**Background**

We build disc-loading robots to order, each for a single customer. On each robot a wrist shaft carries the tool that takes a finished disc out of a station and puts the next one in during the same visit. We need a dual pneumatic gripper for that shaft, about 50 a year.

**Goals**

- Hold two discs, each 100 mm in diameter, 0.5 to 3 mm thick and up to 0.2 kg, touching only the rim and not scraping it.
- Exchange the two discs by turning the wrist, in 0.5 s, in any attitude, at 6 bar.
- Clear the rim by at least 10 mm on release.
- Tell the controller, for each disc position, whether it is open, holding or closed empty.
- Let the fitter set opening and closing speeds on the tool.
- Let one disc position be replaced without disturbing the other. The replacement must also fit our older single-disc plates: four 8-32 clearance holes on a 22.23 mm square, and two 1/8 in pins at opposite corners of a 9.525 by 25.4 mm rectangle with the same centre (top left and bottom right, seen from the gripper with the long side upright).
- Need few new pieces for another disc diameter.

**Constraints**

- Wrist shaft: 20 mm, with a 6 x 6 key to DIN 6885; its last 20 mm enters the tool. Our cable bracket needs M6 threads in line, 24 and 42 mm either side of the shaft.
- The tool, open, enters a station 200 mm wide. With discs it turns inside a 420 mm circle. Cables are not counted.
- Mass: 1 kg at most, without discs and cables.
- Air: 6 bar, 10 bar at most, through 4 mm tube. Each rim contact must stand 17 N.
- Supply: 24 V DC, at terminals 1.5 m away.
- Works cost: under €1,000.
- The maker is a small machine shop. It can't pay for moulds or dies, and it sends hardening out.

**Design reasoning**

**What tries to pull a disc out**

The wrist sets the main load. If a half turn takes 0.5 s with even acceleration and braking, its peak speed is 2π/0.5 = 12.6 rad/s. With the disc centre 134 mm from the shaft, a 0.2 kg disc pulls outward with 0.2 × 12.6² × 0.134 = 4.2 N. With the shaft horizontal its weight adds 2 N, so the grip must hold 6.2 N along the arm.

I first decide where the discs sit. Two grippers side by side, each 170 mm wide when open, would need 340 mm, and the station gives 200. So they stand back to back, pointing away from the shaft, and the wrist turns half a turn. The 420 mm circle then allows a disc centre up to 210 − 50 = 160 mm out. The units must therefore be short, and mine put it at 134 mm.

A single body for both ends would save a joint, but one end could not then be replaced or moved to an older plate. I use two identical grippers, with the left one turned over so that all ports face the front. The cost limit favours this too: all four jaws share one drawing, and so do all four fingers.

**Opening wide from a short stroke**

Each finger carries two rollers, so four hold the rim. For parallel jaws to clear the inner rollers by 10 mm, each would have to travel about 14 mm on guides. Swinging jaws need far less. Their pivots lie 13.8 mm from the cylinder axis, which brings the side of an 8 mm jaw level with the 35.56 mm body. A piston stroke of 4.2 mm then swings each jaw from 3.1° inward to 14° outward. When open, the inner roller, which is the nearest, stands 12.6 mm off the rim.

One hardened pin drives both jaws. It stands through a driver on the rod, up into the fork of one jaw and down into the fork of the other. The two arms cross the axis, so the jaws must lie at different heights. At 14° the forks push the pin's ends in opposite directions and try to twist the driver. Its flats, 9.3 mm apart between jaws 9.6 mm apart, stop that.

The bore is 19.05 mm and the rod 7.95 mm. Closing uses the rod side, 235 mm², which gives 141 N at 6 bar, or 141 × 13.8 / 2 = 0.97 N m per jaw. When a disc is pulled outward, only the tip rollers hold it. Their line of force passes 85.5 mm from the pivot, 64° off the pull, so they hold 2 × (973 / 85.5) × cos 64° = 10 N against 6.2 N. A 16 mm bore with the same rod would hold 6.4 N, which is no margin.

A disc stops the jaws 0.74 to 0.86 mm before the piston reaches its closed pad. The grip is therefore always driven, and the position shows whether a disc is there.

**Touching only the rim**

The rollers are acetal, 16 mm in diameter, with a 120° groove. They turn on stainless sleeves clamped between the finger's cheeks, so a disc that arrives off centre rolls into place. A shallow relief inside the fingertip matters for the thinnest disc: without it the rim would run 0.56 mm from the finger, and with it the gap is about 1.2 mm.

The fingers are separate from the jaws, so another disc size needs only new fingers. A shoulder against the jaw aims each one and two 6-32 screws clamp it. At 10 bar the jaw's 1.62 N m puts at most 1620 / 11.18 = 145 N on each screw position. At 1.1 N m a screw clamps with about 1,570 N, and friction of 0.2 gives 314 N.

The finger's weakest section is at the inner axle, where two 3 mm cheeks leave about 80 mm³. The 17 N at the tip roller, 65 mm away, makes 14 MPa there. If one finger takes the torque of both jaws at 10 bar, the tip sees 38 N and the section 31 MPa. Tripled by the notch at the axle hole, that is 93 MPa against a yield of about 275 MPa for 6061-T6, and the 14 MPa becomes 42 MPa against a fatigue strength of about 95 MPa.

**A blind cylinder with the driver in the way**

A plug at the rear would add length and a seal, and would put more metal between magnet and sensor. I bore the cylinder blind from the nose and leave a 2 mm rear wall. Taken as 2 mm thick over the whole bore, it sees 0.75 × 1 × (9.525 / 2)² = 17 MPa at 10 bar.

The screw that holds the driver goes in from the piston's back, so piston, rod guide and driver must enter the bore as one group. The driver then hides the guide, and pliers could not reach a circlip. The bronze guide therefore screws in, M22 × 1, onto a cone, turned by a forked blade that straddles the driver. The bore widens in steps so that neither outer O-ring drags over a port or a thread.

**What the shop makes**

At 50 tools a year without moulds, everything we make but the sensor boards is milled or turned. The mass limit decides the mount: its 61 cm³ in steel would add about 315 g and take the tool past 1 kg. It is milled from one aluminium block, with base, wall and hub together. The grippers hang on the wall because their inner screws, if put in from below, would run into the hub.

The bodies are 6061-T6 with a 25 µm hard anodise and polished bores. The pivot pins run directly in them. Bushes would wear better, but to keep the cost down I leave them out: even if one jaw takes the whole opening force at 10 bar, 285 N over 3.18 × 15.8 mm is only 5.7 MPa on average, which settles strength but not wear. Jaws and drivers are 16MnCr5, case-hardened where pins and flats bear and left soft at the threads. Pistons are stainless 303, which hardly disturbs the magnet. Pins, seals, screws and flow controls are bought.

**Air, signals and assembly**

Each port has a banjo flow control with a lockable needle and a socket for 4 mm tube. Three states would take two switches per end. Instead, one linear Hall chip behind the rear wall reads a ring magnet in the piston. Each potted housing is 5.2 mm thick and has a 2 m cable, coiled and tied for delivery.

I build each gripper complete with its sensor, then set it on two pins in the wall and screw it on from behind. Flow controls and loaded fingers follow. Two screws release one gripper, which comes forward off its pins and out sideways.

**Against the brief**

- Discs and payload: 100 mm, 0.5 to 3 mm thick, 0.2 kg; met by geometry and force while the air is on, missed if it fails. Rolling without marks: to be tested.
- Exchange in 0.5 s at 6 bar: met for the grip, 10 N against 6.2 N. With the shaft upright, the rollers' 23 N or more on the grooves' 30° flanks holds 23 × tan 30° = 13 N against the disc's 2 N.
- Rim clearance: met, 12.6 mm at the nearest roller, or 12.0 mm with the play named below, against 10 mm.
- Three states: to be tested. I estimate 3.6 V closed empty, 3.35 V on a disc and 2.8 V open.
- Speed setting: met, one needle per direction and end.
- Separate replacement and older plates: met, on the body's side that lies parallel to the disc and has pin holes, and with the sensor's lip turned away from the plate; two of the plate's four screw holes are used.
- Another diameter: met with new fingers alone.
- Shaft, key and bracket: met; the 20 mm bore is 21 mm deep, its keyway 6 mm wide and 2.8 mm deep, and the M6 threads lie 24 and 42 mm either side.
- Station width: met, 170 mm over the open rollers. Turning circle: met, 369 mm with discs.
- Mass: estimated at 835 g without the check valves named below, which leaves 165 g for them and for any error in the estimate. To be weighed with the valves fitted.
- 10 bar and 17 N: met in the metal pieces by the stresses above, but the finger joint still needs the pin named below; leakage and the rollers' grooves under a thin rim to be tested.
- Supply: met; the sensor boards take 12 to 30 V, and the cables are 2 m long.
- Cost: not costed; shop hours and part prices must be added up against the €1,000 before release. Shared drawings, plain pivots and bought fittings serve it.

Weak spots remain. There is no spring, so a disc is not secured if the air fails, and the turning wrist could throw it at someone. Before release, each closing port must get a pilot-operated check valve with a hand vent, which the model still lacks. I have yet to find a valve for 10 bar that fits an M5 port with the next port 12.4 mm away and leaves its vent within reach. Its pilot air must branch off the opening side, where the flow control has only one socket. Then a test with the air cut must show that the grip holds 6.2 N until the wrist has stopped and the disc is out. The plain pivots need a life test. Play of 0.07 mm at the fork and as much at the pivot lets an empty tip roller move 0.14 × 120 / 13.8 = 1.2 mm. If one finger takes both jaws' torque at 10 bar, its screws see up to 290 N of their 314 N in closing, and up to 375 N if it opens against an obstacle, where friction alone could slip. As the 0.2 is itself a guess, each finger must get a hole for a pin in the jaw's empty dowel hole; the model has neither hole nor pin yet. And a sensor can be changed only with one of the grippers off the wall.

design.py (build123d, millimetres) builds the pieces and their assembly, and ends with product, the parts list, where each made piece names the folder of its shop programs. Its other words: bodies: what moves as one, the first standing still; joins: how the copies of a body hold; joints: a tree, each at 0 in the pose drawn; flexible: thin and springy; stops: copies that meet at the end of a range; loops: pins that close a linkage; cables: drawn only; order: each copy with the way it comes from, and how far; show: about six seconds of the product at work; stands: false if it is held, hung or bolted down; mounted: what a wall, door or bench holds; along: threaded on before the wire is fixed; part_of: the larger machine; in_place: wound, tied or threaded where it sits; yearly: how many are made in a year; spec: the ratings, loads, sizes and flows of such a product; drives: what moves each axis; tools: tool points with their payload. Part 1 of 2:

FILE: design.py
"""Double-ended pneumatic angular gripper with roller fingers, for discs of 100 mm."""
import math

from build123d import *


LEAD = 0.3  # lead-in chamfer
UP = (Align.CENTER, Align.CENTER, Align.MIN)
DOWN = (Align.CENTER, Align.CENTER, Align.MAX)

# Threads: major diameter, pitch, tap drill
M3 = (3, 0.5, 2.5)
M5 = (5, 0.8, 4.2)
M6 = (6, 1, 5)
M22 = (22, 1, 21)  # fine pitch
UNC6 = (3.505, 0.794, 2.7)  # 6-32 UNC
UNC8 = (4.166, 0.794, 3.4)  # 8-32 UNC
UNC6_CLEAR, UNC8_CLEAR = 3.65, 4.5  # a close and a free fit
PIN_D = 3.18  # 1/8 in dowel pins of the ASME B18.8.2 standard series
PIN_TIGHT, PIN_PRESS, PIN_SLIP, PIN_RUN = 3.16, 3.17, 3.2, 3.25  # their holes: pressed in aluminium, pressed in steel, slip, running

# Layout
AXIS_Z = 45  # cylinder axis above the hub's end
REAR_X = 8.1  # hub axis to the rear face of each body

# Body: x runs from the rear face to the nose, the ports face -y
BODY_W, BODY_L = 35.56, 42
SIDE = BODY_W / 2
PIVOT_X, PIVOT_Y = 37.6, 13.8
WEB, SLOT_W, SLOT_X = 9.5, 6.45, 31  # two jaw slots, one each side of the web
JAW_Z = (WEB + SLOT_W) / 2
BORE, FLOOR_X, BORE_END = 19.05, 2.4, 14.4  # the cylinder, from its blind end
SEAT_D, SEAT_X = 20, 21.5  # the front port opens into the guide's seat, where the piston seal passes it untouched
CONE_ANGLE = 30  # cones lead each seal in, and the rod guide stops on the one at SEAT_X
CONE = 0.5 / math.tan(math.radians(CONE_ANGLE))  # their length for each mm of diameter
TAPPED_X = 23.9  # end of the rod guide's thread, whose crests are wider than both seals
MOUTH_D, MOUTH_X = 22.2, 30.5  # lets the rod guide pass the jaw slots
PAD_OD, PAD_ID, PAD_T, PAD_SINK = 15, 9, 1, 0.4  # shock pads
PAD_SEAT = PAD_OD + 0.1
PORTS_X = (4, 16.4)  # M5 ports: the rear one opens the jaws, the front one closes them
PORT_THREAD, PORT_DRILLED, ORIFICE = 5, 6.3, 1.5
PATTERN_X, PATTERN = 16.4, 22.23  # centre and side of the 8-32 thread pattern
DOWEL_ALONG, DOWEL_ACROSS = 9.525, 25.4
THREAD_DEPTH, THREAD_DRILLED, DOWEL_DEPTH = 7.1, 8.5, 5
TOP_THREADS = [(PATTERN_X + s * PATTERN / 2, s * PATTERN / 2) for s in (-1, 1)]  # x, y
TOP_DOWELS = [(PATTERN_X + s * DOWEL_ALONG / 2, -s * DOWEL_ACROSS / 2) for s in (-1, 1)]
BACK_THREADS = [(PATTERN_X + s * PATTERN / 2, PATTERN / 2) for s in (-1, 1)]  # x, z
BACK_DOWELS = TOP_DOWELS  # x, z
REAR_THREADS = [(s * PATTERN / 2, -s * PATTERN / 2) for s in (-1, 1)]  # y, z
REAR_DOWELS = [(s * DOWEL_ALONG / 2, s * DOWEL_ACROSS / 2) for s in (-1, 1)]  # y, z

# Piston and rod, along z from the piston's back
STROKE = 4.2
PISTON_X = FLOOR_X - PAD_SINK + PAD_T  # its back, with the jaws closed
PISTON_D, PISTON_L = BORE - 0.1, 7
RELIEF_D, RELIEF_L = 16.5, 2  # lets the air in behind the piston
SEAL_ROOT, SEAL_Z, SEAL_W, SEAL_CORD = 16, 3.3, 2.4, 1.8
ROD_BORE = 8
ROD_D, ROD_END = ROD_BORE - 0.05, 24
SPIGOT_BORE, SPIGOT_L = 5, 1
SPIGOT_D = SPIGOT_BORE - 0.04
MAGNET_OD, MAGNET_ID, MAGNET_T = 6, 3, 2  # south pole toward the sensor; small, so that the other end's sensor hardly feels it
MAGNET_SEAT = MAGNET_OD + 0.1
POCKET_D, POCKET_DEPTH = 5.7, 4.6  # for the screw's head, which a key reaches through the magnet
PISTON_HOLE, PISTON_SCREW_L, COPPER_T = 3.2, 25, 0.5

# Rod guide, along z from its nose
GUIDE_X = PISTON_X + PISTON_L + STROKE + PAD_T
GUIDE_D, GUIDE_L = SEAT_D - 0.05, MOUTH_X - GUIDE_X
NOSE_D, NOSE_L = PAD_OD, 2.4  # the front port opens round the nose
NECK_D, THREAD_Z = 20.6, 10.2  # the neck runs from the stop cone to the thread
STOP_Z = SEAT_X - GUIDE_X
GUIDE_PROFILE = [  # diameter, z
    (NOSE_D, 0), (NOSE_D, NOSE_L), (GUIDE_D - 2 * LEAD, NOSE_L), (GUIDE_D, NOSE_L + LEAD),
    (GUIDE_D, STOP_Z + (GUIDE_D - SEAT_D) * CONE), (NECK_D, STOP_Z + (NECK_D - SEAT_D) * CONE),
    (NECK_D, THREAD_Z), (M22[0], THREAD_Z + (M22[0] - NECK_D) / 2)]
CUP_D, CUP_DEPTH = 16, 4  # room for the driver
KEY_SLOT_W, KEY_SLOT_DEPTH = 3, 2  # for a forked blade that straddles the driver
RING_CORD, RING_W = 1.5, 2
STATIC_ROOT, STATIC_Z = 17.6, 3.4
GLAND_ROOT, GLAND_Z = 10.4, 1.5

# Driver, along z from the rod's shoulder
DRIVER_T, DRIVER_W, DRIVER_R = 9.3, 13, 1  # its flats run between the jaws, so the pin can't twist out of their forks
DRIVER_L, DRIVE_PIN_Z = 14, 9.85
DRIVER_RECESS, DRIVER_THREAD, DRIVER_DRILLED = SPIGOT_L + 0.2, 5.9, 6.8
DRIVE_PIN_L, PIVOT_PIN_L, DOWEL_L = 19.05, 22.23, 9.525
DRIVE_PIN_X = PISTON_X + ROD_END + DRIVE_PIN_Z  # with the jaws closed

# Jaw: origin on the pivot, x toward the finger, y outward
JAW_W, JAW_T, JAW_L = 8, 6.35, 27.5
JAW_DOWEL_X, JAW_SCREW_PITCH = 16.95, 11.18
JAW_SCREWS = [(JAW_DOWEL_X + s * JAW_SCREW_PITCH / 2, 0) for s in (-1, 1)]
ARM_L, FORK_ROOT, FORK_W = 17.3, 13.3, PIN_RUN  # the arm and its fork for the drive pin
JAW_OUTLINE = [  # x, y, corner radius
    (-JAW_W / 2, JAW_W / 2, 1), (JAW_L, JAW_W / 2, 0.5), (JAW_L, -JAW_W / 2, 0.5),
    (JAW_W / 2, -JAW_W / 2, 2.5), (JAW_W / 2, -ARM_L, 1), (-JAW_W / 2, -ARM_L, 1)]

# Finger: origin on the jaw's pivot, x along the tip, y outward, the rebate toward +z
FINGER_T, SKEW = 12, 8.8  # the tip points inward of the jaw by SKEW
ROOT_X, ROOT_L, ROOT_Y, KNEE_Y = 6.7, 20, -1.9, 13.1
SLANT, FINGER_W = 43, 10.5
TIP_X, TIP_Y = 110.6, 50.5
KNEE_X = ROOT_X + ROOT_L
RISE = math.tan(math.radians(SLANT))
OUTER_Y = KNEE_Y - ROOT_L * RISE + FINGER_W / math.cos(math.radians(SLANT))
FINGER_OUTLINE = [  # x, y, corner radius
    (ROOT_X, ROOT_Y, 0.5), (ROOT_X, OUTER_Y, 2), (ROOT_X + (TIP_Y + FINGER_W - OUTER_Y) / RISE, TIP_Y + FINGER_W, 14),
    (TIP_X, TIP_Y + FINGER_W, 0.5), (TIP_X, TIP_Y, 0.5), (KNEE_X + (TIP_Y - KNEE_Y) / RISE, TIP_Y, 3),
    (KNEE_X, KNEE_Y, 3), (KNEE_X, ROOT_Y, 0.5)]
SLANT_FRAME = Location((KNEE_X, KNEE_Y), SLANT)  # x runs along the slant's inner face
JAW_FRAME = Location((0, 0), SKEW)
MID_ALONG, MID_INSET, TIP_INSET = 28.3, 3.7, 3.3
AXLES = [tuple((SLANT_FRAME * Pos(MID_ALONG, MID_INSET)).position)[:2], (TIP_X - TIP_INSET, TIP_Y + TIP_INSET)]
FINGER_SCREWS = [tuple((JAW_FRAME * Pos(p)).position)[:2] for p in JAW_SCREWS]
REBATE_Z, REBATE_Y = JAW_Z - JAW_T / 2, JAW_W / 2  # its shoulder lies against the jaw's side, and aims the finger
ROLLER_SLOT, MID_SLOT_L, TIP_SLOT_L = 6, 26, 15
RIM_RELIEF_L, RIM_RELIEF_DEPTH = 29, 2  # clears the rim of the disc
FINGER_CBORE, FINGER_CBORE_DEPTH, FINGER_SCREW_L = 6.3, 4.2, 12.7
AXLE_CLEAR, AXLE_CSK, AXLE_HEAD = 3.2, 6.2, 5.9

# Roller
ROLLER_D, ROLLER_W = 16, 5.7
VEE_ANGLE, VEE_DEPTH, VEE_R = 120, 1.5, 1.5  # the groove holds the rim of the thinnest disc 1 mm off the finger
VEE_W = 2 * VEE_DEPTH * math.tan(math.radians(VEE_ANGLE / 2))
ROLLER_BORE = 5

# Axle sleeve: the axle screw clamps it between the cheeks, and the roller runs on it
SLEEVE_D, SLEEVE_L, SLEEVE_BORE, SLEEVE_EDGE = ROLLER_BORE - 0.06, ROLLER_SLOT - 0.02, 3.1, 0.2

# Mount: origin in the middle of the hub's end
MOUNT_L, BASE_T, WALL_T = 99, 8, 6
HUB_D, HUB_H, COLLAR_D, COLLAR_H = 35.5, 13, 32, 3
BASE_FRONT, BASE_BACK = -18, SIDE + WALL_T
BASE_TOP, WALL_TOP = HUB_H + BASE_T, AXIS_Z + SIDE
HUB_BORE, KEY_W, KEY_DEPTH = 20, 6, 2.8
SET_SCREW_Z, SET_SCREW_L = 8, 5
BASE_HOLES = [(s * x, 0) for s in (-1, 1) for x in (24, 42)]
WALL_SCREWS = [(s * (REAR_X + x), AXIS_Z + s * z) for s in (-1, 1) for x, z in BACK_THREADS]  # x, z
WALL_DOWELS = [(s * (REAR_X + x), AXIS_Z + s * z) for s in (-1, 1) for x, z in BACK_DOWELS]  # x, z
DOWEL_SUNK, DOWEL_VENT = 4.8, 1.5  # each locating pin stops on the floor of its hole
WALL_CBORE, WALL_CBORE_DEPTH, BODY_SCREW_L = 7.5, 2.3, 9.525
NOTCH_W, NOTCH_DEPTH = 8, 1.5  # room in the wall for the back jaws to swing
NOTCHES = [(s * (REAR_X + PIVOT_X - 2), AXIS_Z + s * JAW_Z) for s in (-1, 1)]  # x, z of their round ends

# Hall sensor: origin in the middle of the body's rear face, which it covers
SENSOR_T, SENSOR_TOP, LIP_L, LIP_Z = 5.2, 25.7, 4.4, SIDE + 0.1
SENSOR_SCREW_L = 11.11
BOARD_W, BOARD_L, BOARD_T, BOARD_R, BOARD_Y = 14, 17, 0.8, 2.5, 4.5  # the Hall chip lies on the cylinder's axis
WIRE_PADS = [(x, 10.6) for x in (-2.4, 0, 2.4)]  # signal, ground, supply
CHIP_0603 = (1, 2.5, 0.8)
BOARD_PARTS = {  # the place of each part, and the room that it takes in the resin
    "D1": ((4.8, 9.55), (1.4, 2.7, 2.5)), "U1": ((-0.6, 5.4), (5.2, 4.5, 1.8)), "U2": ((0, 0), (2.9, 3.4, 1.8)),
    "R1": ((-4.5, 3), CHIP_0603), "R2": ((5.4, 5.6), CHIP_0603), "C1": ((3.4, 6.125), CHIP_0603), "C2": ((3, 0), CHIP_0603)}
CAVITY_W, CAVITY_DEPTH, CAVITY_FOOT, CAVITY_HEAD = BOARD_W + 0.4, 3.8, BOARD_Y - BOARD_L / 2 - 0.2, 16.5
BOARD_FRAME = Plane((-CAVITY_DEPTH, 0, 0), (0, 1, 0), (1, 0, 0)).location
RESIN_SINK = 0.2  # the resin that covers the board stays below the housing's seat
CABLE_D, CORE_D, CABLE_X = 4.8, 1, -0.8
WELL_D, WELL_DEPTH = 6.5, 6.5  # the sheath is potted in this well, whose floor lies above the lip's underside
CORE_HOLE, CORE_X = 2.6, -2.1  # leads the cores from the well to the cavity
SHEATH_Z = SENSOR_TOP - WELL_DEPTH + 0.6  # where the sheath ends
CRIMP_D, CRIMP_L = 5.6, 2.5  # a ring on the sheath's end anchors it in the resin
BEAD_D, BEAD_H = 8, 1.2

# Flow control: z out of the port, the tube socket toward +y
GASKET_T, STUD_L = 1, 3.6  # M5 stud
BANJO_W, BANJO_L, BANJO_H = 9.2, 13, 9
SOCKET_Z, TUBE_D, PASSAGE = GASKET_T + BANJO_L - BANJO_W / 2, 4, 2
BANJO_NECK_D, BANJO_NECK_L = 7.5, 2
PANEL_W, PANEL_H, PANEL_Y, PANEL_DEPTH = 6, 8, 6.5, 0.3  # sunk into both sides of the socket
HEX_AF, HEX_L, FLANGE_D, FLANGE_T = 8, 3.5, 9.4, 0.8
LOCK_NUT_D, LOCK_NUT_L, KNOB_D, KNOB_L, NEEDLE_D, NEEDLE_GAP = 8, 2.3, 6, 4.6, 3.5, 1.4
CAP_D, CAP_T, TAB_L, TAB_T = 9, 1.6, 1.3, 0.6  # its pull tab points to the body

LABEL_L, LABEL_W, LABEL_T, LABEL_AT = 28, 22, 0.15, (27.5, 1)

# Coiled cables: frame of each coil, and the angles at which it is tied
COIL_R, TWIST = 43, 135  # degrees by which a turn winds round the bundle in one lap
BUNDLE_R, BULGE = 6.7, 1.6  # middle of the bundle to the middle of each turn; how far it spreads between the ties
COILS = [Location((-47, 131, 20), (-2.5, -12.5, 0)),
         Location((49, 99, 22), (-16, 0, 0))]  # laid back, clear of the finger's swing
TIE_AT = (108, 52)
TIES = [(0, 0, 135), (0, 180, 170), (1, 0, 38), (1, 180, 170)]  # coil, angle from its first tie, roll of the head
TIE_W, TIE_T, TIE_HEAD = 2.5, 1, (5, 4.7, 3.6)

STROKES = (0, 0.65)


def jaw_angle(stroke):
    """Degrees outward from parallel."""
    return math.degrees(math.atan((DRIVE_PIN_X + stroke - PIVOT_X) / PIVOT_Y))


def outline(corners):
    """A flat outline through corners (x, y, radius)."""
    with BuildSketch(mode=Mode.PRIVATE) as flat:
        Polygon(*[c[:2] for c in corners][::-1], align=None)
        for x, y, radius in corners:
            fillet(flat.vertices().sort_by_distance((x, y, 0))[0], radius)
    return flat.sketch


def half_section(points):
    """Half the section of a turned piece about z, through points (diameter, z)."""
    with BuildSketch(Plane.XZ, mode=Mode.PRIVATE) as flat:
        Polygon(*[(d / 2, z) for d, z in points], align=None)
    return flat.sketch


def tapped(thread, depth, drilled):
    """A blind tapped hole at each current location."""
    Cylinder(thread[0] / 2, depth, align=DOWN, mode=Mode.SUBTRACT)
    Cylinder(thread[2] / 2, drilled, align=DOWN, mode=Mode.SUBTRACT)


def bored(d, depth, lead=LEAD):
    """A hole with a lead-in at each current location."""
    Cylinder(d / 2, depth, align=DOWN, mode=Mode.SUBTRACT)
    Cone(d / 2, d / 2 + lead, lead, align=DOWN, mode=Mode.SUBTRACT)


def facing(normal, points):
    """A location at each point, with z along the face's outward normal."""
    return [Plane(p, z_dir=normal).location for p in points]


def make_mount():
    with BuildPart() as mount:
        with BuildSketch(Plane.YZ):
            Polygon((BASE_FRONT, HUB_H), (BASE_BACK, HUB_H), (BASE_BACK, WALL_TOP), (SIDE, WALL_TOP),
                    (SIDE, BASE_TOP), (BASE_FRONT, BASE_TOP), align=None)
        extrude(amount=MOUNT_L / 2, both=True)
        revolve(half_section([(0, 0), (COLLAR_D, 0), (COLLAR_D, COLLAR_H), (HUB_D, COLLAR_H), (HUB_D, HUB_H), (0, HUB_H)]), Axis.Z)
        with Locations(facing((0, 0, -1), [(0, 0, 0)])):
            bored(HUB_BORE, BASE_TOP, 0.5)
        with BuildSketch():
            Rectangle(KEY_W, HUB_BORE / 2 + KEY_DEPTH, align=(Align.CENTER, Align.MAX))
        extrude(amount=BASE_TOP, mode=Mode.SUBTRACT)
        with Locations(facing((0, -1, 0), [(0, BASE_FRONT, SET_SCREW_Z)])):
            Cylinder(M6[0] / 2, -BASE_FRONT - HUB_BORE / 2, align=DOWN, mode=Mode.SUBTRACT)
        with Locations([(x, y, HUB_H) for x, y in BASE_HOLES]):
            Cylinder(M6[0] / 2, BASE_T, align=UP, mode=Mode.SUBTRACT)
        with Locations(facing((0, 1, 0), [(x, BASE_BACK, z) for x, z in WALL_SCREWS])):
            CounterBoreHole(UNC8_CLEAR / 2, WALL_CBORE / 2, WALL_CBORE_DEPTH, WALL_T)
        with Locations(facing((0, -1, 0), [(x, SIDE, z) for x, z in WALL_DOWELS])):
            bored(PIN_TIGHT, DOWEL_SUNK)
            Cylinder(DOWEL_VENT / 2, WALL_T, align=DOWN, mode=Mode.SUBTRACT)
        with BuildSketch(Plane.XZ.offset(-SIDE)):
            for x, z in NOTCHES:
                SlotCenterPoint((math.copysign(MOUNT_L / 2, x), z), (x, z), NOTCH_W)
        extrude(amount=-NOTCH_DEPTH, mode=Mode.SUBTRACT)
    return mount.part


def make_body():
    with BuildPart() as body:
        Box(BODY_L, BODY_W, BODY_W, align=(Align.MIN, Align.CENTER, Align.CENTER))
        cylinder = half_section([
            (0, FLOOR_X - PAD_SINK), (PAD_SEAT, FLOOR_X - PAD_SINK), (PAD_SEAT, FLOOR_X), (BORE, FLOOR_X), (BORE, BORE_END),
            (SEAT_D, BORE_END + (SEAT_D - BORE) * CONE), (SEAT_D, SEAT_X), (M22[2], SEAT_X + (M22[2] - SEAT_D) * CONE),
            (M22[2], TAPPED_X), (M22[0], TAPPED_X), (M22[0], MOUTH_X - (MOUTH_D - M22[0]) * CONE), (MOUTH_D, MOUTH_X),
            (MOUTH_D, BODY_L - LEAD), (MOUTH_D + 2 * LEAD, BODY_L), (0, BODY_L)])
        revolve(Rot(0, 90, 0) * cylinder, Axis.X, mode=Mode.SUBTRACT)
        with BuildSketch(Plane.XZ):  # jaw slots, with a lead-in
            with Locations((0, JAW_Z), (0, -JAW_Z)):
                Polygon((SLOT_X, -SLOT_W / 2), (BODY_L - LEAD, -SLOT_W / 2), (BODY_L, -SLOT_W / 2 - LEAD),
                        (BODY_L, SLOT_W / 2 + LEAD), (BODY_L - LEAD, SLOT_W / 2), (SLOT_X, SLOT_W / 2), align=None)
        extrude(amount=SIDE, both=True, mode=Mode.SUBTRACT)
        for face in (-1, 1):
            with Locations(facing((0, 0, face), [(PIVOT_X, s * PIVOT_Y, face * SIDE) for s in (-1, 1)])):
                bored(PIN_RUN, SIDE)
        with Locations(facing((0, -1, 0), [(x, -SIDE, 0) for x in PORTS_X])):
            tapped(M5, PORT_THREAD, PORT_DRILLED)
            Cylinder(ORIFICE / 2, SIDE, align=DOWN, mode=Mode.SUBTRACT)
        with Locations(facing((0, 0, -1), [(x, y, -SIDE) for x, y in TOP_THREADS])
                       + facing((0, 1, 0), [(x, SIDE, z) for x, z in BACK_THREADS])
                       + facing((-1, 0, 0), [(0, y, z) for y, z in REAR_THREADS])):
            tapped(UNC8, THREAD_DEPTH, THREAD_DRILLED)
        with Locations(facing((0, 0, -1), [(x, y, -SIDE) for x, y in TOP_DOWELS])
                       + facing((0, 1, 0), [(x, SIDE, z) for x, z in BACK_DOWELS])
                       + facing((-1, 0, 0), [(0, y, z) for y, z in REAR_DOWELS])):
            bored(PIN_SLIP, DOWEL_DEPTH)
    return body.part


def make_piston():
    with BuildPart() as piston:
        revolve(half_section([
            (0, 0), (RELIEF_D - 2 * LEAD, 0), (RELIEF_D, LEAD), (RELIEF_D, RELIEF_L), (PISTON_D - 2 * LEAD, RELIEF_L),
            (PISTON_D, RELIEF_L + LEAD), (PISTON_D, PISTON_L - LEAD), (PISTON_D - 2 * LEAD, PISTON_L), (ROD_D, PISTON_L),
            (ROD_D, ROD_END - 2 * LEAD), (ROD_D - 2 * LEAD, ROD_END), (SPIGOT_D, ROD_END),
            (SPIGOT_D, ROD_END + SPIGOT_L - LEAD), (SPIGOT_D - 2 * LEAD, ROD_END + SPIGOT_L), (0, ROD_END + SPIGOT_L)]), Axis.Z)
        with BuildSketch(Plane.XY.offset(SEAL_Z)):  # seal groove
            Circle(BORE / 2)
            Circle(SEAL_ROOT / 2, mode=Mode.SUBTRACT)
        extrude(amount=SEAL_W, mode=Mode.SUBTRACT)
        with Locations(facing((0, 0, -1), [(0, 0, 0)])):
            bored(MAGNET_SEAT, MAGNET_T)
            Cylinder(POCKET_D / 2, POCKET_DEPTH, align=DOWN, mode=Mode.SUBTRACT)
        Hole(PISTON_HOLE / 2)
    return piston.part


def make_rod_guide():
    with BuildPart() as guide:
        revolve(half_section([(0, 0), *GUIDE_PROFILE, (M22[0], GUIDE_L - LEAD), (M22[0] - 2 * LEAD, GUIDE_L), (0, GUIDE_L)]), Axis.Z)
        with Locations((0, 0, GUIDE_L)):
            bored(CUP_D, CUP_DEPTH)
            Box(KEY_SLOT_W, M22[0] + 2, KEY_SLOT_DEPTH, align=DOWN, mode=Mode.SUBTRACT)
        with BuildSketch(Plane.XY.offset(STATIC_Z)):  # groove for the seal against the body
            Circle(SEAT_D / 2)
            Circle(STATIC_ROOT / 2, mode=Mode.SUBTRACT)
        extrude(amount=RING_W, mode=Mode.SUBTRACT)
        with Locations(facing((0, 0, -1), [(0, 0, 0)]) + facing((0, 0, 1), [(0, 0, GUIDE_L - CUP_DEPTH)])):
            bored(ROD_BORE, GUIDE_L)
        with Locations((0, 0, GLAND_Z)):  # groove for the rod seal
            Cylinder(GLAND_ROOT / 2, RING_W, align=UP, mode=Mode.SUBTRACT)
    return guide.part


def make_driver():
    with BuildPart() as driver:
        with BuildSketch():
            RectangleRounded(DRIVER_T, DRIVER_W, DRIVER_R)
        extrude(amount=DRIVER_L)
        with Locations(facing((0, 0, -1), [(0, 0, 0)])):
            bored(SPIGOT_BORE, DRIVER_RECESS)
            tapped(M3, DRIVER_THREAD, DRIVER_DRILLED)
        with Locations(facing((1, 0, 0), [(DRIVER_T / 2, 0, DRIVE_PIN_Z)])):
            bored(PIN_PRESS, DRIVER_T)
    return driver.part


def make_jaw():
    with BuildPart() as jaw:
        extrude(outline(JAW_OUTLINE), JAW_T / 2, both=True)
        with BuildSketch():  # the fork, with a lead-in
            SlotCenterPoint((0, -ARM_L), (0, -FORK_ROOT), FORK_W)
            Polygon((-FORK_W / 2 - LEAD, -ARM_L), (FORK_W / 2 + LEAD, -ARM_L), (FORK_W / 2, LEAD - ARM_L), (-FORK_W / 2, LEAD - ARM_L), align=None)
        extrude(amount=JAW_T / 2, both=True, mode=Mode.SUBTRACT)
        for face in (-1, 1):
            with Locations(facing((0, 0, face), [(0, 0, face * JAW_T / 2)])):
                bored(PIN_PRESS, JAW_T)
        with Locations((JAW_DOWEL_X, 0)):
            Hole(PIN_SLIP / 2)
        with Locations(JAW_SCREWS):
            Hole(UNC6[0] / 2)
    return jaw.part


def make_finger():
    with BuildPart() as finger:
        extrude(outline(FINGER_OUTLINE), FINGER_T / 2, both=True)
        with BuildSketch(Plane.XY.offset(REBATE_Z)):  # rebate for the jaw
            with Locations(JAW_FRAME * Pos(0, REBATE_Y)):
                Rectangle(2 * JAW_L, 2 * JAW_W, align=(Align.MIN, Align.MAX))
        extrude(amount=FINGER_T, mode=Mode.SUBTRACT)
        slant_face = Plane(SLANT_FRAME * Pos(MID_ALONG, 0) * Rot(90, 0, 0))
        tip_face = Plane(Pos(TIP_X, TIP_Y) * Rot(90, 0, 0))
        for face, length, depth in ((slant_face, MID_SLOT_L, FINGER_W + 1), (tip_face, 2 * TIP_SLOT_L, FINGER_W + 1),
                                    (tip_face, 2 * RIM_RELIEF_L, RIM_RELIEF_DEPTH)):
            with BuildSketch(face):  # roller slots, and the relief beside the tip slot
                SlotOverall(length, ROLLER_SLOT)
            extrude(amount=-depth, mode=Mode.SUBTRACT)
            with BuildSketch(face):
                SlotOverall(length + 2 * LEAD, ROLLER_SLOT + 2 * LEAD)
            extrude(amount=-LEAD, taper=45, mode=Mode.SUBTRACT)
        with Locations(facing((0, 0, -1), [(x, y, -FINGER_T / 2) for x, y in FINGER_SCREWS])):
            CounterBoreHole(UNC6_CLEAR / 2, FINGER_CBORE / 2, FINGER_CBORE_DEPTH, FINGER_T)
        with Locations(facing((0, 0, -1), [(x, y, -FINGER_T / 2) for x, y in AXLES])):
            CounterSinkHole(AXLE_CLEAR / 2, AXLE_CSK / 2, FINGER_T / 2, 90)
        with Locations(AXLES):
            Hole(M3[0] / 2)
    return finger.part


def make_roller():
    with BuildPart() as roller:
        Cylinder(ROLLER_D / 2, ROLLER_W)
        with BuildSketch(Plane.XZ) as vee:
            Polygon((ROLLER_D / 2, -VEE_W / 2), (ROLLER_D / 2, VEE_W / 2), (ROLLER_D / 2 - VEE_DEPTH, 0), align=None)
            fillet(vee.vertices().sort_by(Axis.X)[0], VEE_R)
        revolve(axis=Axis.Z, mode=Mode.SUBTRACT)
        for face in (-1, 1):
            with Locations(facing((0, 0, face), [(0, 0, face * ROLLER_W / 2)])):
                bored(ROLLER_BORE, ROLLER_W)
    return roller.part


def make_axle_sleeve():
    with BuildPart() as sleeve:
        Cylinder(SLEEVE_D / 2, SLEEVE_L)
        chamfer(sleeve.edges().filter_by(GeomType.CIRCLE), SLEEVE_EDGE)
        Hole(SLEEVE_BORE / 2)
    return sleeve.part


def cavity_outline():
    """The room for the sensor board, on the housing's seat."""
    with BuildSketch(Plane.YZ, mode=Mode.PRIVATE) as flat:
        with Locations((0, CAVITY_FOOT)):
            RectangleRounded(CAVITY_W, CAVITY_HEAD - CAVITY_FOOT, BOARD_R, align=(Align.CENTER, Align.MIN))
    return flat.sketch


def cable_way(mode):
    """The well for the sheath and the hole for its cores."""
    with Locations((CABLE_X, 0, SENSOR_TOP)):
        Cylinder(WELL_D / 2, WELL_DEPTH, align=DOWN, mode=mode)
    with Locations((CORE_X, 0, SENSOR_TOP)):
        Cylinder(CORE_HOLE / 2, SENSOR_TOP - CAVITY_HEAD + 1, align=DOWN, mode=mode)


def make_sensor_housing():
    with BuildPart() as housing:
        with BuildSketch(Plane.XZ):
            Polygon((-SENSOR_T, -SIDE), (0, -SIDE), (0, LIP_Z), (LIP_L, LIP_Z), (LIP_L, SENSOR_TOP), (-SENSOR_T, SENSOR_TOP), align=None)
        extrude(amount=SIDE, both=True)
        extrude(cavity_outline(), -CAVITY_DEPTH, mode=Mode.SUBTRACT)
        cable_way(Mode.SUBTRACT)
        with Locations(facing((-1, 0, 0), [(-SENSOR_T, y, z) for y, z in REAR_THREADS])):
            bored(UNC8_CLEAR, SENSOR_T)
    return housing.part


def make_sensor_board():
    with BuildPart() as board:
        with BuildSketch():
            with Locations((0, BOARD_Y)):
                RectangleRounded(BOARD_W, BOARD_L, BOARD_R)
        extrude(amount=BOARD_T)
    return board.part


# Bought parts

def socket_screw(thread, length, head_d, head_h, key):
    with BuildPart() as screw:
        Cylinder(head_d / 2, head_h, align=UP)
        Cylinder(thread[0] / 2, length, align=DOWN)
        ends = screw.edges().filter_by(GeomType.CIRCLE).sort_by(Axis.Z)
        chamfer([ends[0], ends[-1]], thread[0] / 10)
        with BuildSketch(Plane.XY.offset(head_h)):
            RegularPolygon(key / 2, 6, major_radius=False)
        extrude(amount=-0.6 * head_h, mode=Mode.SUBTRACT)
    return screw.part


def make_finger_screw():
    return socket_screw(UNC6, FINGER_SCREW_L, 5.74, 3.5, 2.78)


def make_sensor_screw():
    return socket_screw(UNC8, SENSOR_SCREW_L, 6.86, 4.17, 3.57)


def make_body_screw():
    return socket_screw(UNC8, BODY_SCREW_L, 6.86, 2.16, 1.98)


def make_piston_screw():
    return socket_screw(M3, PISTON_SCREW_L, 5.5, 2, 2)


def make_axle_screw():
    rim = (AXLE_CSK - AXLE_HEAD) / 2
    with BuildPart() as screw:
        revolve(half_section([(0, 0), (0, -FINGER_T), (M3[0] - 2 * LEAD, -FINGER_T), (M3[0], LEAD - FINGER_T),
                              (M3[0], (M3[0] - AXLE_CSK) / 2), (AXLE_HEAD, -rim), (AXLE_HEAD, 0)]), Axis.Z)
        with BuildSketch():
            RegularPolygon(1, 6, major_radius=False)
        extrude(amount=-1.2, mode=Mode.SUBTRACT)
    return screw.part


def make_set_screw():
    with BuildPart() as screw:
        Cylinder(M6[0] / 2, SET_SCREW_L, align=DOWN)
        chamfer(screw.edges().sort_by(Axis.Z)[0], 1)
        chamfer(screw.edges().sort_by(Axis.Z)[-1], 0.4)
        with BuildSketch():
            RegularPolygon(1.5, 6, major_radius=False)
        extrude(amount=-2.3, mode=Mode.SUBTRACT)
    return screw.part


def dowel_pin(length):
    with BuildPart() as pin:
        Cylinder(PIN_D / 2, length)
        chamfer(pin.edges().filter_by(GeomType.CIRCLE), LEAD)
    return pin.part


def make_pivot_pin():
    return dowel_pin(PIVOT_PIN_L)


def make_drive_pin():
    return dowel_pin(DRIVE_PIN_L)


def make_locating_pin():
    return dowel_pin(DOWEL_L)


def o_ring(bore, cord):
    with BuildPart() as ring:
        Torus((bore + cord) / 2, cord / 2)
    return ring.part


def make_piston_seal():
    return o_ring(SEAL_ROOT, SEAL_CORD)


def make_rod_seal():
    return o_ring(GLAND_ROOT - 2 * RING_CORD + 0.1, RING_CORD)


def make_guide_seal():
    return o_ring(STATIC_ROOT - 0.1, RING_CORD)


def washer(outer, inner, thickness):
    with BuildPart() as ring:
        Cylinder(outer / 2, thickness, align=UP)
        Hole(inner / 2)
    return ring.part


def make_shock_pad():
    return washer(PAD_OD, PAD_ID, PAD_T)


def make_magnet():
    return washer(MAGNET_OD, MAGNET_ID, MAGNET_T)


def make_sealing_washer():
    return washer(5.5, PISTON_HOLE, COPPER_T)


def make_port_gasket():
    return washer(8, M5[0] + 0.1, GASKET_T)


def make_crimp_ring():
    return washer(CRIMP_D, CABLE_D, CRIMP_L)


def make_flow_control_banjo():
    with BuildPart() as banjo:
        with Locations((0, 0, GASKET_T)):
            Cylinder(BANJO_NECK_D / 2, BANJO_NECK_L, align=UP)
        with Locations((0, 0, GASKET_T + BANJO_NECK_L)):
            Cylinder(BANJO_W / 2, BANJO_L - BANJO_NECK_L, align=UP)
        with Locations((0, 0, SOCKET_Z)):
            Box(BANJO_W, BANJO_H, BANJO_W, align=(Align.CENTER, Align.MIN, Align.CENTER))
        with Locations([(s * BANJO_W / 2, PANEL_Y, SOCKET_Z) for s in (-1, 1)]):
            Box(2 * PANEL_DEPTH, PANEL_H, PANEL_W, mode=Mode.SUBTRACT)
        Hole(M5[0] / 2)
        with Locations(facing((0, 1, 0), [(0, BANJO_H, SOCKET_Z)])):
            CounterBoreHole(PASSAGE / 2, TUBE_D / 2, BANJO_H - M5[0] / 2 - 1, BANJO_H)
    return banjo.part


def make_flow_control_valve():
    hex_z = GASKET_T + BANJO_L
    nut_z = hex_z + HEX_L + NEEDLE_GAP
    knob_z = nut_z + LOCK_NUT_L + NEEDLE_GAP
    with BuildPart() as valve:
        with BuildSketch(Plane.XY.offset(hex_z)):
            RegularPolygon(HEX_AF / 2, 6, major_radius=False)
        extrude(amount=HEX_L)
        revolve(half_section([(0, hex_z), (BANJO_W, hex_z), (BANJO_W, hex_z + HEX_L - 0.5), (HEX_AF - 0.5, hex_z + HEX_L), (0, hex_z + HEX_L)]), Axis.Z, mode=Mode.INTERSECT)
        revolve(half_section([(0, -STUD_L), (M5[0] - 0.8, -STUD_L), (M5[0], 0.4 - STUD_L), (M5[0], hex_z), (NEEDLE_D, hex_z), (NEEDLE_D, knob_z), (0, knob_z)]), Axis.Z)
        with Locations((0, 0, hex_z)):
            Cylinder(FLANGE_D / 2, FLANGE_T, align=UP)
        for z, d, length, teeth in ((nut_z, LOCK_NUT_D, LOCK_NUT_L, 24), (knob_z, KNOB_D, KNOB_L, 18)):
            with BuildSketch(Plane.XY.offset(z)):  # knurled lock nut and needle knob
                Circle(d / 2)
                with PolarLocations(d / 2, teeth):
                    Rectangle(0.45, 0.45, rotation=45, mode=Mode.SUBTRACT)
            extrude(amount=length)
        with Locations((0, 0, -STUD_L)):
            Cylinder(PASSAGE / 2, STUD_L + SOCKET_Z + PASSAGE, align=UP, mode=Mode.SUBTRACT)
        with Locations(facing((0, 1, 0), [(0, M5[0], SOCKET_Z)])):
            Cylinder(PASSAGE / 2, M5[0], align=DOWN, mode=Mode.SUBTRACT)
    return valve.part


def make_dust_cap():
    with BuildPart() as cap:
        Cylinder(CAP_D / 2, CAP_T, align=UP)
        fillet(cap.edges().sort_by(Axis.Z)[-1], 0.5)
        with BuildSketch(Plane.XY.offset(CAP_T - 0.2)):
            with Locations((0, 2 * TAB_L)):
                Circle(CAP_D / 2 - TAB_L)
        extrude(amount=-TAB_T)
        with Locations((0, 0, CAP_T)):
            Cone(CAP_D / 2 - 1.6, CAP_D / 2 - 1.1, 0.25, align=DOWN, mode=Mode.SUBTRACT)
        Cylinder(TUBE_D / 2, 2, align=DOWN)
    return cap.part


def make_potting():
    """The bead round the cable, and the resin that fills well and cavity below it."""
    with BuildPart() as resin:
        with Locations((CABLE_X, 0, SENSOR_TOP)):
            Cylinder(BEAD_D / 2, BEAD_H, align=UP)
        fillet(resin.edges().sort_by(Axis.Z)[-1], 1)
        cable_way(Mode.ADD)
        extrude(Pos(-RESIN_SINK, 0, 0) * cavity_outline(), RESIN_SINK - CAVITY_DEPTH)
        add(BOARD_FRAME * make_sensor_board(), mode=Mode.SUBTRACT)
        for place, room in BOARD_PARTS.values():
            with Locations(BOARD_FRAME * Pos(*place, BOARD_T)):
                Box(*room, align=UP, mode=Mode.SUBTRACT)
        with Locations((CABLE_X, 0, SHEATH_Z)):
            Cylinder(CRIMP_D / 2, CRIMP_L, align=UP, mode=Mode.SUBTRACT)
            Cylinder(CABLE_D / 2, WELL_DEPTH + BEAD_H, align=UP, mode=Mode.SUBTRACT)
    return resin.part


def make_label():
    with BuildPart() as label:
        with BuildSketch():
            RectangleRounded(LABEL_L, LABEL_W, 3)
        extrude(amount=LABEL_T)
    return label.part


def make_cable_tie():
    inner = BUNDLE_R + CABLE_D / 2
    with BuildPart() as tie:
        with Locations((0, 0, inner + 0.2)):
            Box(*TIE_HEAD, align=UP)
        fillet(tie.edges().filter_by(Axis.Z), 1)
        with BuildSketch(Plane.XZ):
            Circle(inner + TIE_T)
            Circle(inner, mode=Mode.SUBTRACT)
        extrude(amount=TIE_W / 2, both=True)
    return tie.part

# Frames. The left gripper is the right one turned over about y, so that all ports face the front.
GRIPPERS = [Location((-REAR_X, 0, AXIS_Z), (0, 180, 0)), Location((REAR_X, 0, AXIS_Z))]
SENSORS = [Location((-REAR_X, 0, AXIS_Z), (0, 0, 180)), GRIPPERS[1]]
ALONG = Rot(0, 90, 0)  # lays a turned piece's z along the cylinder
PISTONS = [g * Pos(PISTON_X + s, 0, 0) * ALONG for g, s in zip(GRIPPERS, STROKES)]
GUIDES = [g * Pos(GUIDE_X, 0, 0) * ALONG for g in GRIPPERS]
PIVOTS = [g * Rot(over, 0, 0) * Location((PIVOT_X, PIVOT_Y, 0), jaw_angle(s)) for g, s in zip(GRIPPERS, STROKES) for over in (0, 180)]
FINGERS = [p * JAW_FRAME.inverse() for p in PIVOTS]
ROLLERS = [f * Pos(a) for f in FINGERS for a in AXLES]
PORTS = [Location((s * (REAR_X + x), -SIDE, AXIS_Z), (90, 0, 0)) for s in (-1, 1) for x in PORTS_X]
BOARDS = [s * BOARD_FRAME for s in SENSORS]

if __name__ == "__main__":
    mount, body, piston, rod_guide, driver = make_mount(), make_body(), make_piston(), make_rod_guide(), make_driver()
    jaw, finger, roller, housing, board = make_jaw(), make_finger(), make_roller(), make_sensor_housing(), make_sensor_board()
    finger_screw, sensor_screw, body_screw = make_finger_screw(), make_sensor_screw(), make_body_screw()
    piston_screw, axle_screw, set_screw = make_piston_screw(), make_axle_screw(), make_set_screw()
    pivot_pin, drive_pin, locating_pin = make_pivot_pin(), make_drive_pin(), make_locating_pin()
    piston_seal, rod_seal, guide_seal, pad = make_piston_seal(), make_rod_seal(), make_guide_seal(), make_shock_pad()
    magnet, sealing_washer, sleeve, gasket = make_magnet(), make_sealing_washer(), make_axle_sleeve(), make_port_gasket()
    banjo, valve, cap = make_flow_control_banjo(), make_flow_control_valve(), make_dust_cap()
    potting, crimp_ring, label, tie = make_potting(), make_crimp_ring(), make_label(), make_cable_tie()
    assembly = Compound(children=[
        Location((0, 0, 0)) * mount,  # Mount-1
        Location((0, -HUB_D / 2, SET_SCREW_Z), (90, 0, 0)) * set_screw,  # Set screw-1
        *[Location((x, SIDE + DOWEL_SUNK - DOWEL_L / 2, z), (90, 0, 0)) * locating_pin for x, z in WALL_DOWELS],  # Locating pin
        *[Location((x, BASE_BACK - WALL_CBORE_DEPTH, z), (-90, 0, 0)) * body_screw for x, z in WALL_SCREWS],  # Body screw
        *[g * body for g in GRIPPERS],  # Body
        *[g * Pos(x, 0, 0) * ALONG * pad for g in GRIPPERS for x in (PISTON_X - PAD_T, GUIDE_X - PAD_T)],  # Shock pad
        *[g * rod_guide for g in GUIDES],  # Rod guide
        *[g * Pos(0, 0, GLAND_Z + RING_W / 2) * rod_seal for g in GUIDES],  # Rod seal
        *[g * Pos(0, 0, STATIC_Z + RING_W / 2) * guide_seal for g in GUIDES],  # Guide seal
        *[p * piston for p in PISTONS],  # Piston
        *[p * Pos(0, 0, SEAL_Z + SEAL_W / 2) * piston_seal for p in PISTONS],  # Piston seal
        *[p * magnet for p in PISTONS],  # Magnet
        *[p * Pos(0, 0, POCKET_DEPTH - COPPER_T) * sealing_washer for p in PISTONS],  # Sealing washer
        *[p * Location((0, 0, POCKET_DEPTH - COPPER_T), (180, 0, 0)) * piston_screw for p in PISTONS],  # Piston screw
        *[p * Pos(0, 0, ROD_END) * driver for p in PISTONS],  # Driver
        *[p * Location((0, 0, ROD_END + DRIVE_PIN_Z), (0, 90, 0)) * drive_pin for p in PISTONS],  # Drive pin
        *[p * Pos(0, 0, JAW_Z) * jaw for p in PIVOTS],  # Jaw
        *[p * Pos(0, 0, SIDE - PIVOT_PIN_L / 2) * pivot_pin for p in PIVOTS],  # Pivot pin
        *[f * finger for f in FINGERS],  # Finger
        *[f * Location((x, y, FINGER_CBORE_DEPTH - FINGER_T / 2), (180, 0, 0)) * finger_screw for f in FINGERS for x, y in FINGER_SCREWS],  # Finger screw
        *[r * roller for r in ROLLERS],  # Roller
        *[r * sleeve for r in ROLLERS],  # Axle sleeve
        *[r * Location((0, 0, -FINGER_T / 2), (180, 0, 0)) * axle_screw for r in ROLLERS],  # Axle screw
        *[p * gasket for p in PORTS],  # Port gasket
        *[p * banjo for p in PORTS],  # Flow control banjo
        *[p * valve for p in PORTS],  # Flow control valve
        *[p * Location((0, BANJO_H, SOCKET_Z), (-90, 0, 0)) * cap for p in PORTS],  # Dust cap
        *[s * housing for s in SENSORS],  # Sensor housing
        *[b * board for b in BOARDS],  # Sensor board
        *[s * Pos(CABLE_X, 0, SHEATH_Z) * crimp_ring for s in SENSORS],  # Crimp ring
        *[s * potting for s in SENSORS],  # Potting
        *[s * Location((-SENSOR_T, y, z), (0, -90, 0)) * sensor_screw for s in SENSORS for y, z in REAR_THREADS],  # Sensor screw
        Location((*LABEL_AT, WALL_TOP)) * label,  # Label-1
        *[COILS[k] * Rot(0, 0, TIE_AT[k] + at) * Location((COIL_R, 0, 0), (0, roll, 0)) * tie for k, at, roll in TIES],  # Cable tie
    ])


def point(frame, *at):
    return [round(v, 3) for v in (frame * Pos(*at)).position]


def way(frame, *direction):
    return [round(v, 4) for v in (frame * Pos(*direction)).position - frame.position]


def copies(piece, *numbers):
    return [f"{piece}-{n}" for n in numbers]


def male(thread, start, end):
    return [{"male": True, "d": thread[0], "pitch": thread[1], "from": [0, 0, -start], "to": [0, 0, -end]}]


def guide_thread(is_male, start, end):
    return [{"male": is_male, "d": M22[0], "pitch": M22[1], "from": start, "to": end}]


def coiled(k, start, phase, laps):
    """Places and directions along a cable that is wound clockwise into coil k."""
    def at(angle):
        around = math.radians(phase + angle * TWIST / 360)
        spread = BUNDLE_R + BULGE * math.sin(math.radians(start - angle - TIE_AT[k])) ** 2
        return (COILS[k] * Rot(0, 0, start - angle) * Pos(COIL_R + spread * math.cos(around), 0, spread * math.sin(around))).position
    return [(at(a), (at(a + 1) - at(a - 1)).normalized()) for a in range(0, round(360 * laps) + 1, 45)]


LEADS = [  # from each sensor to its coil: place, direction
    [((-10, 6, 83), (-0.3, 0.7, 0.6)), ((-17, 24, 86), (-0.3, 1, 0)), ((-27, 72, 77), (-0.05, 1, -0.35)), ((-21, 111, 50), (0.15, 0.3, -1))],
    [((13, 1, 83), (0.7, 0.4, 0.6)), ((25, 14, 83), (0.55, 0.75, -0.4)), ((41, 62, 50), (0.25, 0.8, -0.55)), ((55, 110, 22), (0.3, 0.88, -0.35))]]
COIL_RUNS = [coiled(0, 285, 110, 6.875), coiled(1, 52, 150, 7.375)]
CORES = ("white plastic", "black plastic", "red plastic")  # signal, ground, supply
STRIPPED = 28  # length of the bare cores that go to the host's terminals


def cable(d, finish, run):
    return {"d": d, "finish": finish, "through": [["frame", [round(v, 2) for v in p], [round(v, 3) for v in w]] for p, w in run]}


def sensor_cables(k):
    """Two metres of three-core cable: its sheath, its cores on the board's pads, and its stripped end."""
    up = (0, 0, 1)
    cables = [cable(CABLE_D, "#77736f plastic", [(point(SENSORS[k], CABLE_X, 0, z), up) for z in (SHEATH_Z, SENSOR_TOP + BEAD_H)] + LEADS[k] + COIL_RUNS[k])]
    end, heading = COIL_RUNS[k][-1]
    outward = (end - COILS[k].position).normalized()
    for i, (colour, (x, y)) in enumerate(zip(CORES, WIRE_PADS)):
        in_hole = SENSORS[k] * Location((CORE_X, 0, 0), 120 * (i - 1))
        cables.append(cable(CORE_D, colour, [(point(BOARDS[k], x, y, BOARD_T + CORE_D / 2), up),
                                             *[(point(in_hole, 0.6 * CORE_D, 0, z), up) for z in (CAVITY_HEAD, SHEATH_Z)]]))
        start = end + outward * (i - 1) * 1.2
        cables.append(cable(CORE_D, colour, [(start, heading), (start + heading * STRIPPED + outward * (i - 1) * 2, heading)]))
    return cables


ENDS = ("left", "right")
JAWS = ("left back jaw", "left front jaw", "right back jaw", "right front jaw")
ROLLER_NAMES = [f"{j[:-4]} {place} roller" for j in JAWS for place in ("inner", "tip")]
AIR = 0.6  # N/mm2, the usual working pressure; 1.0 at most
CLOSING_AREA = math.pi / 4 * (BORE ** 2 - ROD_D ** 2)
DISC_X = 134  # hub axis to the middle of a gripped disc
TIP_FORCE = 17


def gripper_steps(k):
    """Builds gripper k aside, with its sensor. Bore, rod, seals, pins and forks get lithium grease first."""
    n, g, out = k + 1, GRIPPERS[k], way(GRIPPERS[k], 1, 0, 0)
    back = [-v for v in out]
    steps = [
        {"group": f"guide {n}", "steps": [
            {"put": copies("Rod guide", n)},
            {"put": copies("Rod seal", n), "from": back, "travel": 8},
            {"put": copies("Guide seal", n), "from": back, "travel": 12},
            {"put": copies("Shock pad", 2 * n), "from": back, "travel": 5}]},
        {"group": f"driver {n}", "steps": [
            {"put": copies("Driver", n)},
            {"put": copies("Drive pin", n), "from": way(PISTONS[k], 1, 0, 0), "travel": 20}]},  # the floor of the anvil's hole stops it in the middle
        {"group": f"piston {n}", "steps": [
            {"put": copies("Piston", n)},
            {"put": copies("Piston seal", n), "from": back, "travel": 10},
            {"put": [f"@guide {n}"], "from": out, "travel": 25},
            {"put": [f"@driver {n}"], "from": out, "travel": 10},
            {"put": copies("Sealing washer", n), "from": back, "travel": 8},
            {"put": copies("Piston screw", n), "from": back, "travel": 32},
            {"put": copies("Magnet", n), "from": back, "travel": 8}]},
        {"group": f"sensor {n}", "steps": [
            {"put": copies("Sensor housing", n)},
            {"put": copies("Crimp ring", n), "from": [0, 0, 1], "travel": 10},  # on its cable, whose cores are then soldered to the board outside the cavity
            {"put": copies("Sensor board", n), "from": out, "travel": 12},
            {"put": copies("Potting", n), "in_place": "poured"}]}]
    inner = [
        {"put": copies("Body", n)},
        {"put": copies("Shock pad", 2 * n - 1), "from": out, "travel": 45},
        # A straight forked blade screws the guide onto its cone, with 5 N m; driver and piston turn with it
        {"put": [f"@piston {n}"], "from": out, "travel": 45, "lead": M22[1], "at": point(g, 0, 0, 0)}]
    for j in (2 * k, 2 * k + 1):  # a gauge block in the empty slot backs the web, and the flat ram stops on the body with the pin flush
        inner += [{"put": copies("Jaw", j + 1), "from": way(PIVOTS[j], 0, 1, 0), "travel": 30},
                  {"put": copies("Pivot pin", j + 1), "from": way(PIVOTS[j], 0, 0, 1), "travel": 25}]
    inner += [{"put": [f"@sensor {n}"], "from": back, "travel": 10},
              {"put": copies("Sensor screw", 2 * n - 1, 2 * n), "from": back, "travel": 15}]
    return steps + [{"group": f"gripper {n}", "steps": inner}]


def finger_steps(j):
    """Fills finger j with its rollers, and screws it to its jaw."""
    n, f, heads = j + 1, FINGERS[j], way(FINGERS[j], 0, 0, -1)
    return [
        *[{"group": f"roller {r}", "steps": [
            {"put": copies("Roller", r)},
            {"put": copies("Axle sleeve", r), "from": heads, "travel": 8}]} for r in (2 * n - 1, 2 * n)],
        {"group": f"finger {n}", "steps": [
            {"put": copies("Finger", n)},
            {"put": [f"@roller {2 * n - 1}"], "from": way(f * SLANT_FRAME, 0, -1, 0), "travel": 15},
            {"put": [f"@roller {2 * n}"], "from": way(f, 1, 0, 0), "travel": 15},
            {"put": copies("Axle screw", 2 * n - 1, 2 * n), "from": heads, "travel": 15}]},  # 0.8 N m
        {"put": [f"@finger {n}"], "from": heads, "travel": 10},
        {"put": copies("Finger screw", 2 * n - 1, 2 * n), "from": heads, "travel": 20}]  # 1.1 N m, with the shoulder held against the jaw


def pose(left, right):
    """Each piston at so many millimetres from its closed stop."""
    return {f"{end} piston": round(s - drawn, 2) for end, s, drawn in zip(ENDS, (left, right), STROKES)}


FLOW_CONTROL = "banjo flow control valve M5, 4 mm push-in tube, meter-out, knurled needle with lock nut, 10 bar"
product = {
    "name": "Double-ended pneumatic angular gripper with roller fingers",
    "yearly": 50,
    "part_of": "disc loading robot",
    "stands": False,
    "mounted": ["Mount-1"],
    "pieces": {
        "Mount": {"folder": "mount", "material": "aluminium 6061-T6", "finish": "#cfc9b2 anodised aluminium"},
        "Body": {"folder": "body", "material": "aluminium 6061-T6", "finish": "#1d1b1a anodised aluminium", "threads": guide_thread(False, [TAPPED_X, 0, 0], [MOUTH_X, 0, 0])},
        "Piston": {"folder": "piston", "material": "stainless steel 303", "finish": "stainless steel"},
        "Rod guide": {"folder": "rod_guide", "material": "phosphor bronze", "finish": "bronze", "threads": guide_thread(True, [0, 0, THREAD_Z], [0, 0, GUIDE_L])},
        "Driver": {"folder": "driver", "material": "case-hardening steel 16MnCr5", "finish": "blackened steel"},
        "Jaw": {"folder": "jaw", "material": "case-hardening steel 16MnCr5", "finish": "blackened steel"},
        "Finger": {"folder": "finger", "material": "aluminium 6061-T6", "finish": "#cfc9b2 anodised aluminium"},
        "Roller": {"folder": "roller", "material": "acetal (POM)", "finish": "white plastic"},
        "Axle sleeve": {"folder": "axle_sleeve", "material": "stainless steel 303", "finish": "stainless steel"},
        "Sensor housing": {"folder": "sensor_housing", "material": "aluminium 6061-T6", "finish": "#1d1b1a anodised aluminium"},
        "Sensor board": {"folder": "sensor_board", "material": "FR4", "finish": "green plastic"},
        "Set screw": {"bought": "ISO4026 M6x5"},
        "Piston screw": {"bought": "low head socket cap screw DIN 7984 M3 x 25, A2", "material": "stainless steel 304", "finish": "stainless steel", "grams": 1.5, "threads": male(M3, PISTON_SCREW_L - 12, PISTON_SCREW_L)},  # A2, to leave the magnet's field alone
        "Axle screw": {"bought": "countersunk socket screw DIN 7991 M3 x 12, A2", "material": "stainless steel 304", "finish": "stainless steel", "grams": 0.7, "threads": male(M3, 1.7, FINGER_T)},
        "Finger screw": {"bought": "socket cap screw 6-32 UNC x 1/2 in, A2", "material": "stainless steel 304", "finish": "stainless steel", "grams": 1.4, "threads": male(UNC6, 0, FINGER_SCREW_L)},
        "Sensor screw": {"bought": "socket cap screw 8-32 UNC x 7/16 in, A2", "material": "stainless steel 304", "finish": "stainless steel", "grams": 2, "threads": male(UNC8, 0, SENSOR_SCREW_L)},
        "Body screw": {"bought": "low head socket cap screw 8-32 UNC x 3/8 in, A2", "material": "stainless steel 304", "finish": "stainless steel", "grams": 1.4, "threads": male(UNC8, 0, BODY_SCREW_L)},
        "Pivot pin": {"bought": "hardened dowel pin 1/8 x 7/8 in, ASME B18.8.2", "material": "hardened steel, 60 HRC", "finish": "ground steel", "grams": 1.4},
        "Drive pin": {"bought": "hardened dowel pin 1/8 x 3/4 in, ASME B18.8.2", "material": "hardened steel, 60 HRC", "finish": "ground steel", "grams": 1.2},
        "Locating pin": {"bought": "hardened dowel pin 1/8 x 3/8 in, ASME B18.8.2", "material": "hardened steel, 60 HRC", "finish": "ground steel", "grams": 0.6},
        "Piston seal": {"bought": "ORING 16x1.8", "material": "rubber NBR"},
        "Rod seal": {"bought": "ORING 7.5x1.5", "material": "rubber NBR"},
        "Guide seal": {"bought": "ORING 17.5x1.5", "material": "rubber NBR"},
        "Shock pad": {"bought": "urethane bumper washer 9 x 15 x 1, 90 Shore A", "material": "polyurethane rubber", "finish": "#c9862b rubber", "grams": 0.14},
        "Magnet": {"bought": "ring magnet 6 x 3 x 2, magnetised along, neodymium", "material": "neodymium magnet", "finish": "nickel", "grams": 0.32},
        "Sealing washer": {"bought": "copper sealing washer 3.2 x 5.5 x 0.5", "material": "copper", "finish": "copper", "grams": 0.07},
        "Port gasket": {"bought": "nylon sealing washer M5, 5.1 x 8 x 1", "material": "PA6", "finish": "grey plastic", "grams": 0.04},
        "Flow control banjo": {"bought": FLOW_CONTROL, "material": "brass", "finish": "nickel", "grams": 6},
        "Flow control valve": {"bought": FLOW_CONTROL, "material": "brass", "finish": "nickel", "grams": 5.5, "threads": male(M5, 0, STUD_L)},
        "Dust cap": {"bought": "dust plug for a 4 mm push-in socket", "material": "LDPE", "finish": "#d8d2c8 plastic", "grams": 0.1},
        "Potting": {"bought": "black epoxy potting resin", "material": "epoxy resin", "finish": "black plastic", "grams": 1.2},
        "Crimp ring": {"bought": "brass crimp ring for 4.8 mm cable, 2.5 long", "material": "brass", "finish": "brass", "grams": 0.14},
        "Label": {"bought": "self-adhesive aluminium foil label 28 x 22, blank", "material": "aluminium", "finish": "aluminium", "grams": 0.2},
        "Cable tie": {"bought": "cable tie 2.5 x 100, nylon, 80 N", "material": "pa66", "finish": "black plastic", "grams": 0.3, "flexible": True},
    },
    "bodies": {
        "frame": ["Mount-1"],
        **{f"{end} piston": [f"{p}-{k + 1}" for p in ("Piston", "Piston seal", "Magnet", "Sealing washer", "Piston screw", "Driver", "Drive pin")] for k, end in enumerate(ENDS)},
        **{name: [f"{p}-{j + 1}" for p in ("Jaw", "Pivot pin", "Finger")] + copies("Finger screw", 2 * j + 1, 2 * j + 2) + copies("Axle screw", 2 * j + 1, 2 * j + 2)
           + copies("Axle sleeve", 2 * j + 1, 2 * j + 2) for j, name in enumerate(JAWS)},
        **{name: copies("Roller", r + 1) for r, name in enumerate(ROLLER_NAMES)},
    },
    "joins": [
        *[[f"Locating pin-{n}", "Mount-1", "press"] for n in range(1, 5)],
        *[[f"Pivot pin-{n}", f"Jaw-{n}", "press"] for n in range(1, 5)],
        *[[f"Dust cap-{n}", f"Flow control banjo-{n}", "press"] for n in range(1, 5)],  # the socket's collet holds it
        *[join for n in (1, 2) for join in (
            [f"Drive pin-{n}", f"Driver-{n}", "press"], [f"Magnet-{n}", f"Piston-{n}", "glue"],
            [f"Shock pad-{2 * n - 1}", f"Body-{n}", "glue"], [f"Shock pad-{2 * n}", f"Rod guide-{n}", "glue"],
            [f"Sensor board-{n}", f"Sensor housing-{n}", "glue"], [f"Potting-{n}", f"Sensor housing-{n}", "glue"],
            [f"Crimp ring-{n}", f"Potting-{n}", "glue"])],
        ["Label-1", "Body-2", "glue"],
        *[[f"{screw}-{n}", f"{piece}-{(n + 1) // 2}", "glue"] for screw, piece, count in (
            ("Axle screw", "Finger", 8), ("Finger screw", "Jaw", 8), ("Body screw", "Body", 4), ("Sensor screw", "Body", 4)) for n in range(1, count + 1)],
        *[[f"{screwed}-{n}", f"{piece}-{n}", "glue"] for screwed, piece in (("Piston screw", "Driver"), ("Rod guide", "Body")) for n in (1, 2)],
    ],
    # The half turn about the hub that swaps the ends is the host's wrist, and is no joint here
    "joints": [
        *[{"name": f"{end} piston", "type": "slide", "on": "frame", "moves": f"{end} piston", "at": point(PISTONS[k], 0, 0, 0),
           "axis": way(GRIPPERS[k], 1, 0, 0), "range": [-STROKES[k], STROKE - STROKES[k]]} for k, end in enumerate(ENDS)],
        *[{"name": name, "type": "hinge", "on": "frame", "moves": name, "at": point(PIVOTS[j], 0, 0, JAW_Z), "axis": way(PIVOTS[j], 0, 0, 1),
           "range": [round(jaw_angle(s) - jaw_angle(STROKES[j // 2]), 2) for s in (0, STROKE)]} for j, name in enumerate(JAWS)],
        *[{"name": name, "type": "hinge", "on": JAWS[r // 2], "moves": name, "at": point(ROLLERS[r], 0, 0, 0), "axis": [0, 0, 1]} for r, name in enumerate(ROLLER_NAMES)],
    ],
    "loops": [{"type": "slot", "between": [name, f"{ENDS[j // 2]} piston"], "at": point(PISTONS[j // 2], 0, 0, ROD_END + DRIVE_PIN_Z),
               "axis": [0, 0, 1], "along": way(PIVOTS[j], 0, 1, 0)} for j, name in enumerate(JAWS)],
    "stops": [{"joint": f"{end} piston", "at": s - STROKES[k], "between": [f"Piston-{k + 1}", f"Shock pad-{2 * k + 1 + i}"]}
              for k, end in enumerate(ENDS) for i, s in enumerate((0, STROKE))],
    # The closing side is the weaker: 141 N at 6 bar, 235 N at 10 bar. A stroke takes 0.05 s with the needles open.
    "drives": [{"joint": f"{end} piston", "by": [f"Body-{k + 1}", f"Piston-{k + 1}"], "rated": round(AIR * CLOSING_AREA), "peak": round(CLOSING_AREA),
                "speed": round(STROKE / 0.05)} for k, end in enumerate(ENDS)],
    "tools": [{"on": f"Finger-{2 * k + 1}", "at": [s * DISC_X, 0, AXIS_Z], "payload_kg": 0.2} for k, s in enumerate((-1, 1))],
    # Air: 2.8 to 10 bar from the host's two 5/2 valves, by 4 mm tubes that replace the dust caps; 1 to 1.2 cm3 a stroke.
    # Sensors: 12 to 30 V DC, 12 mA each, from the host by the red and black cores; the board makes 5 V for its Hall chip.
    # The white core takes the piston's position to the host's analogue input: about 3.6 V closed empty, 3.35 V on a disc, 2.8 V open.
    # The other end's stroke moves it by 0.03 V.
    # Valves, the sensors' fuse and the stop circuit are the host's.
    "cables": sensor_cables(0) + sensor_cables(1),
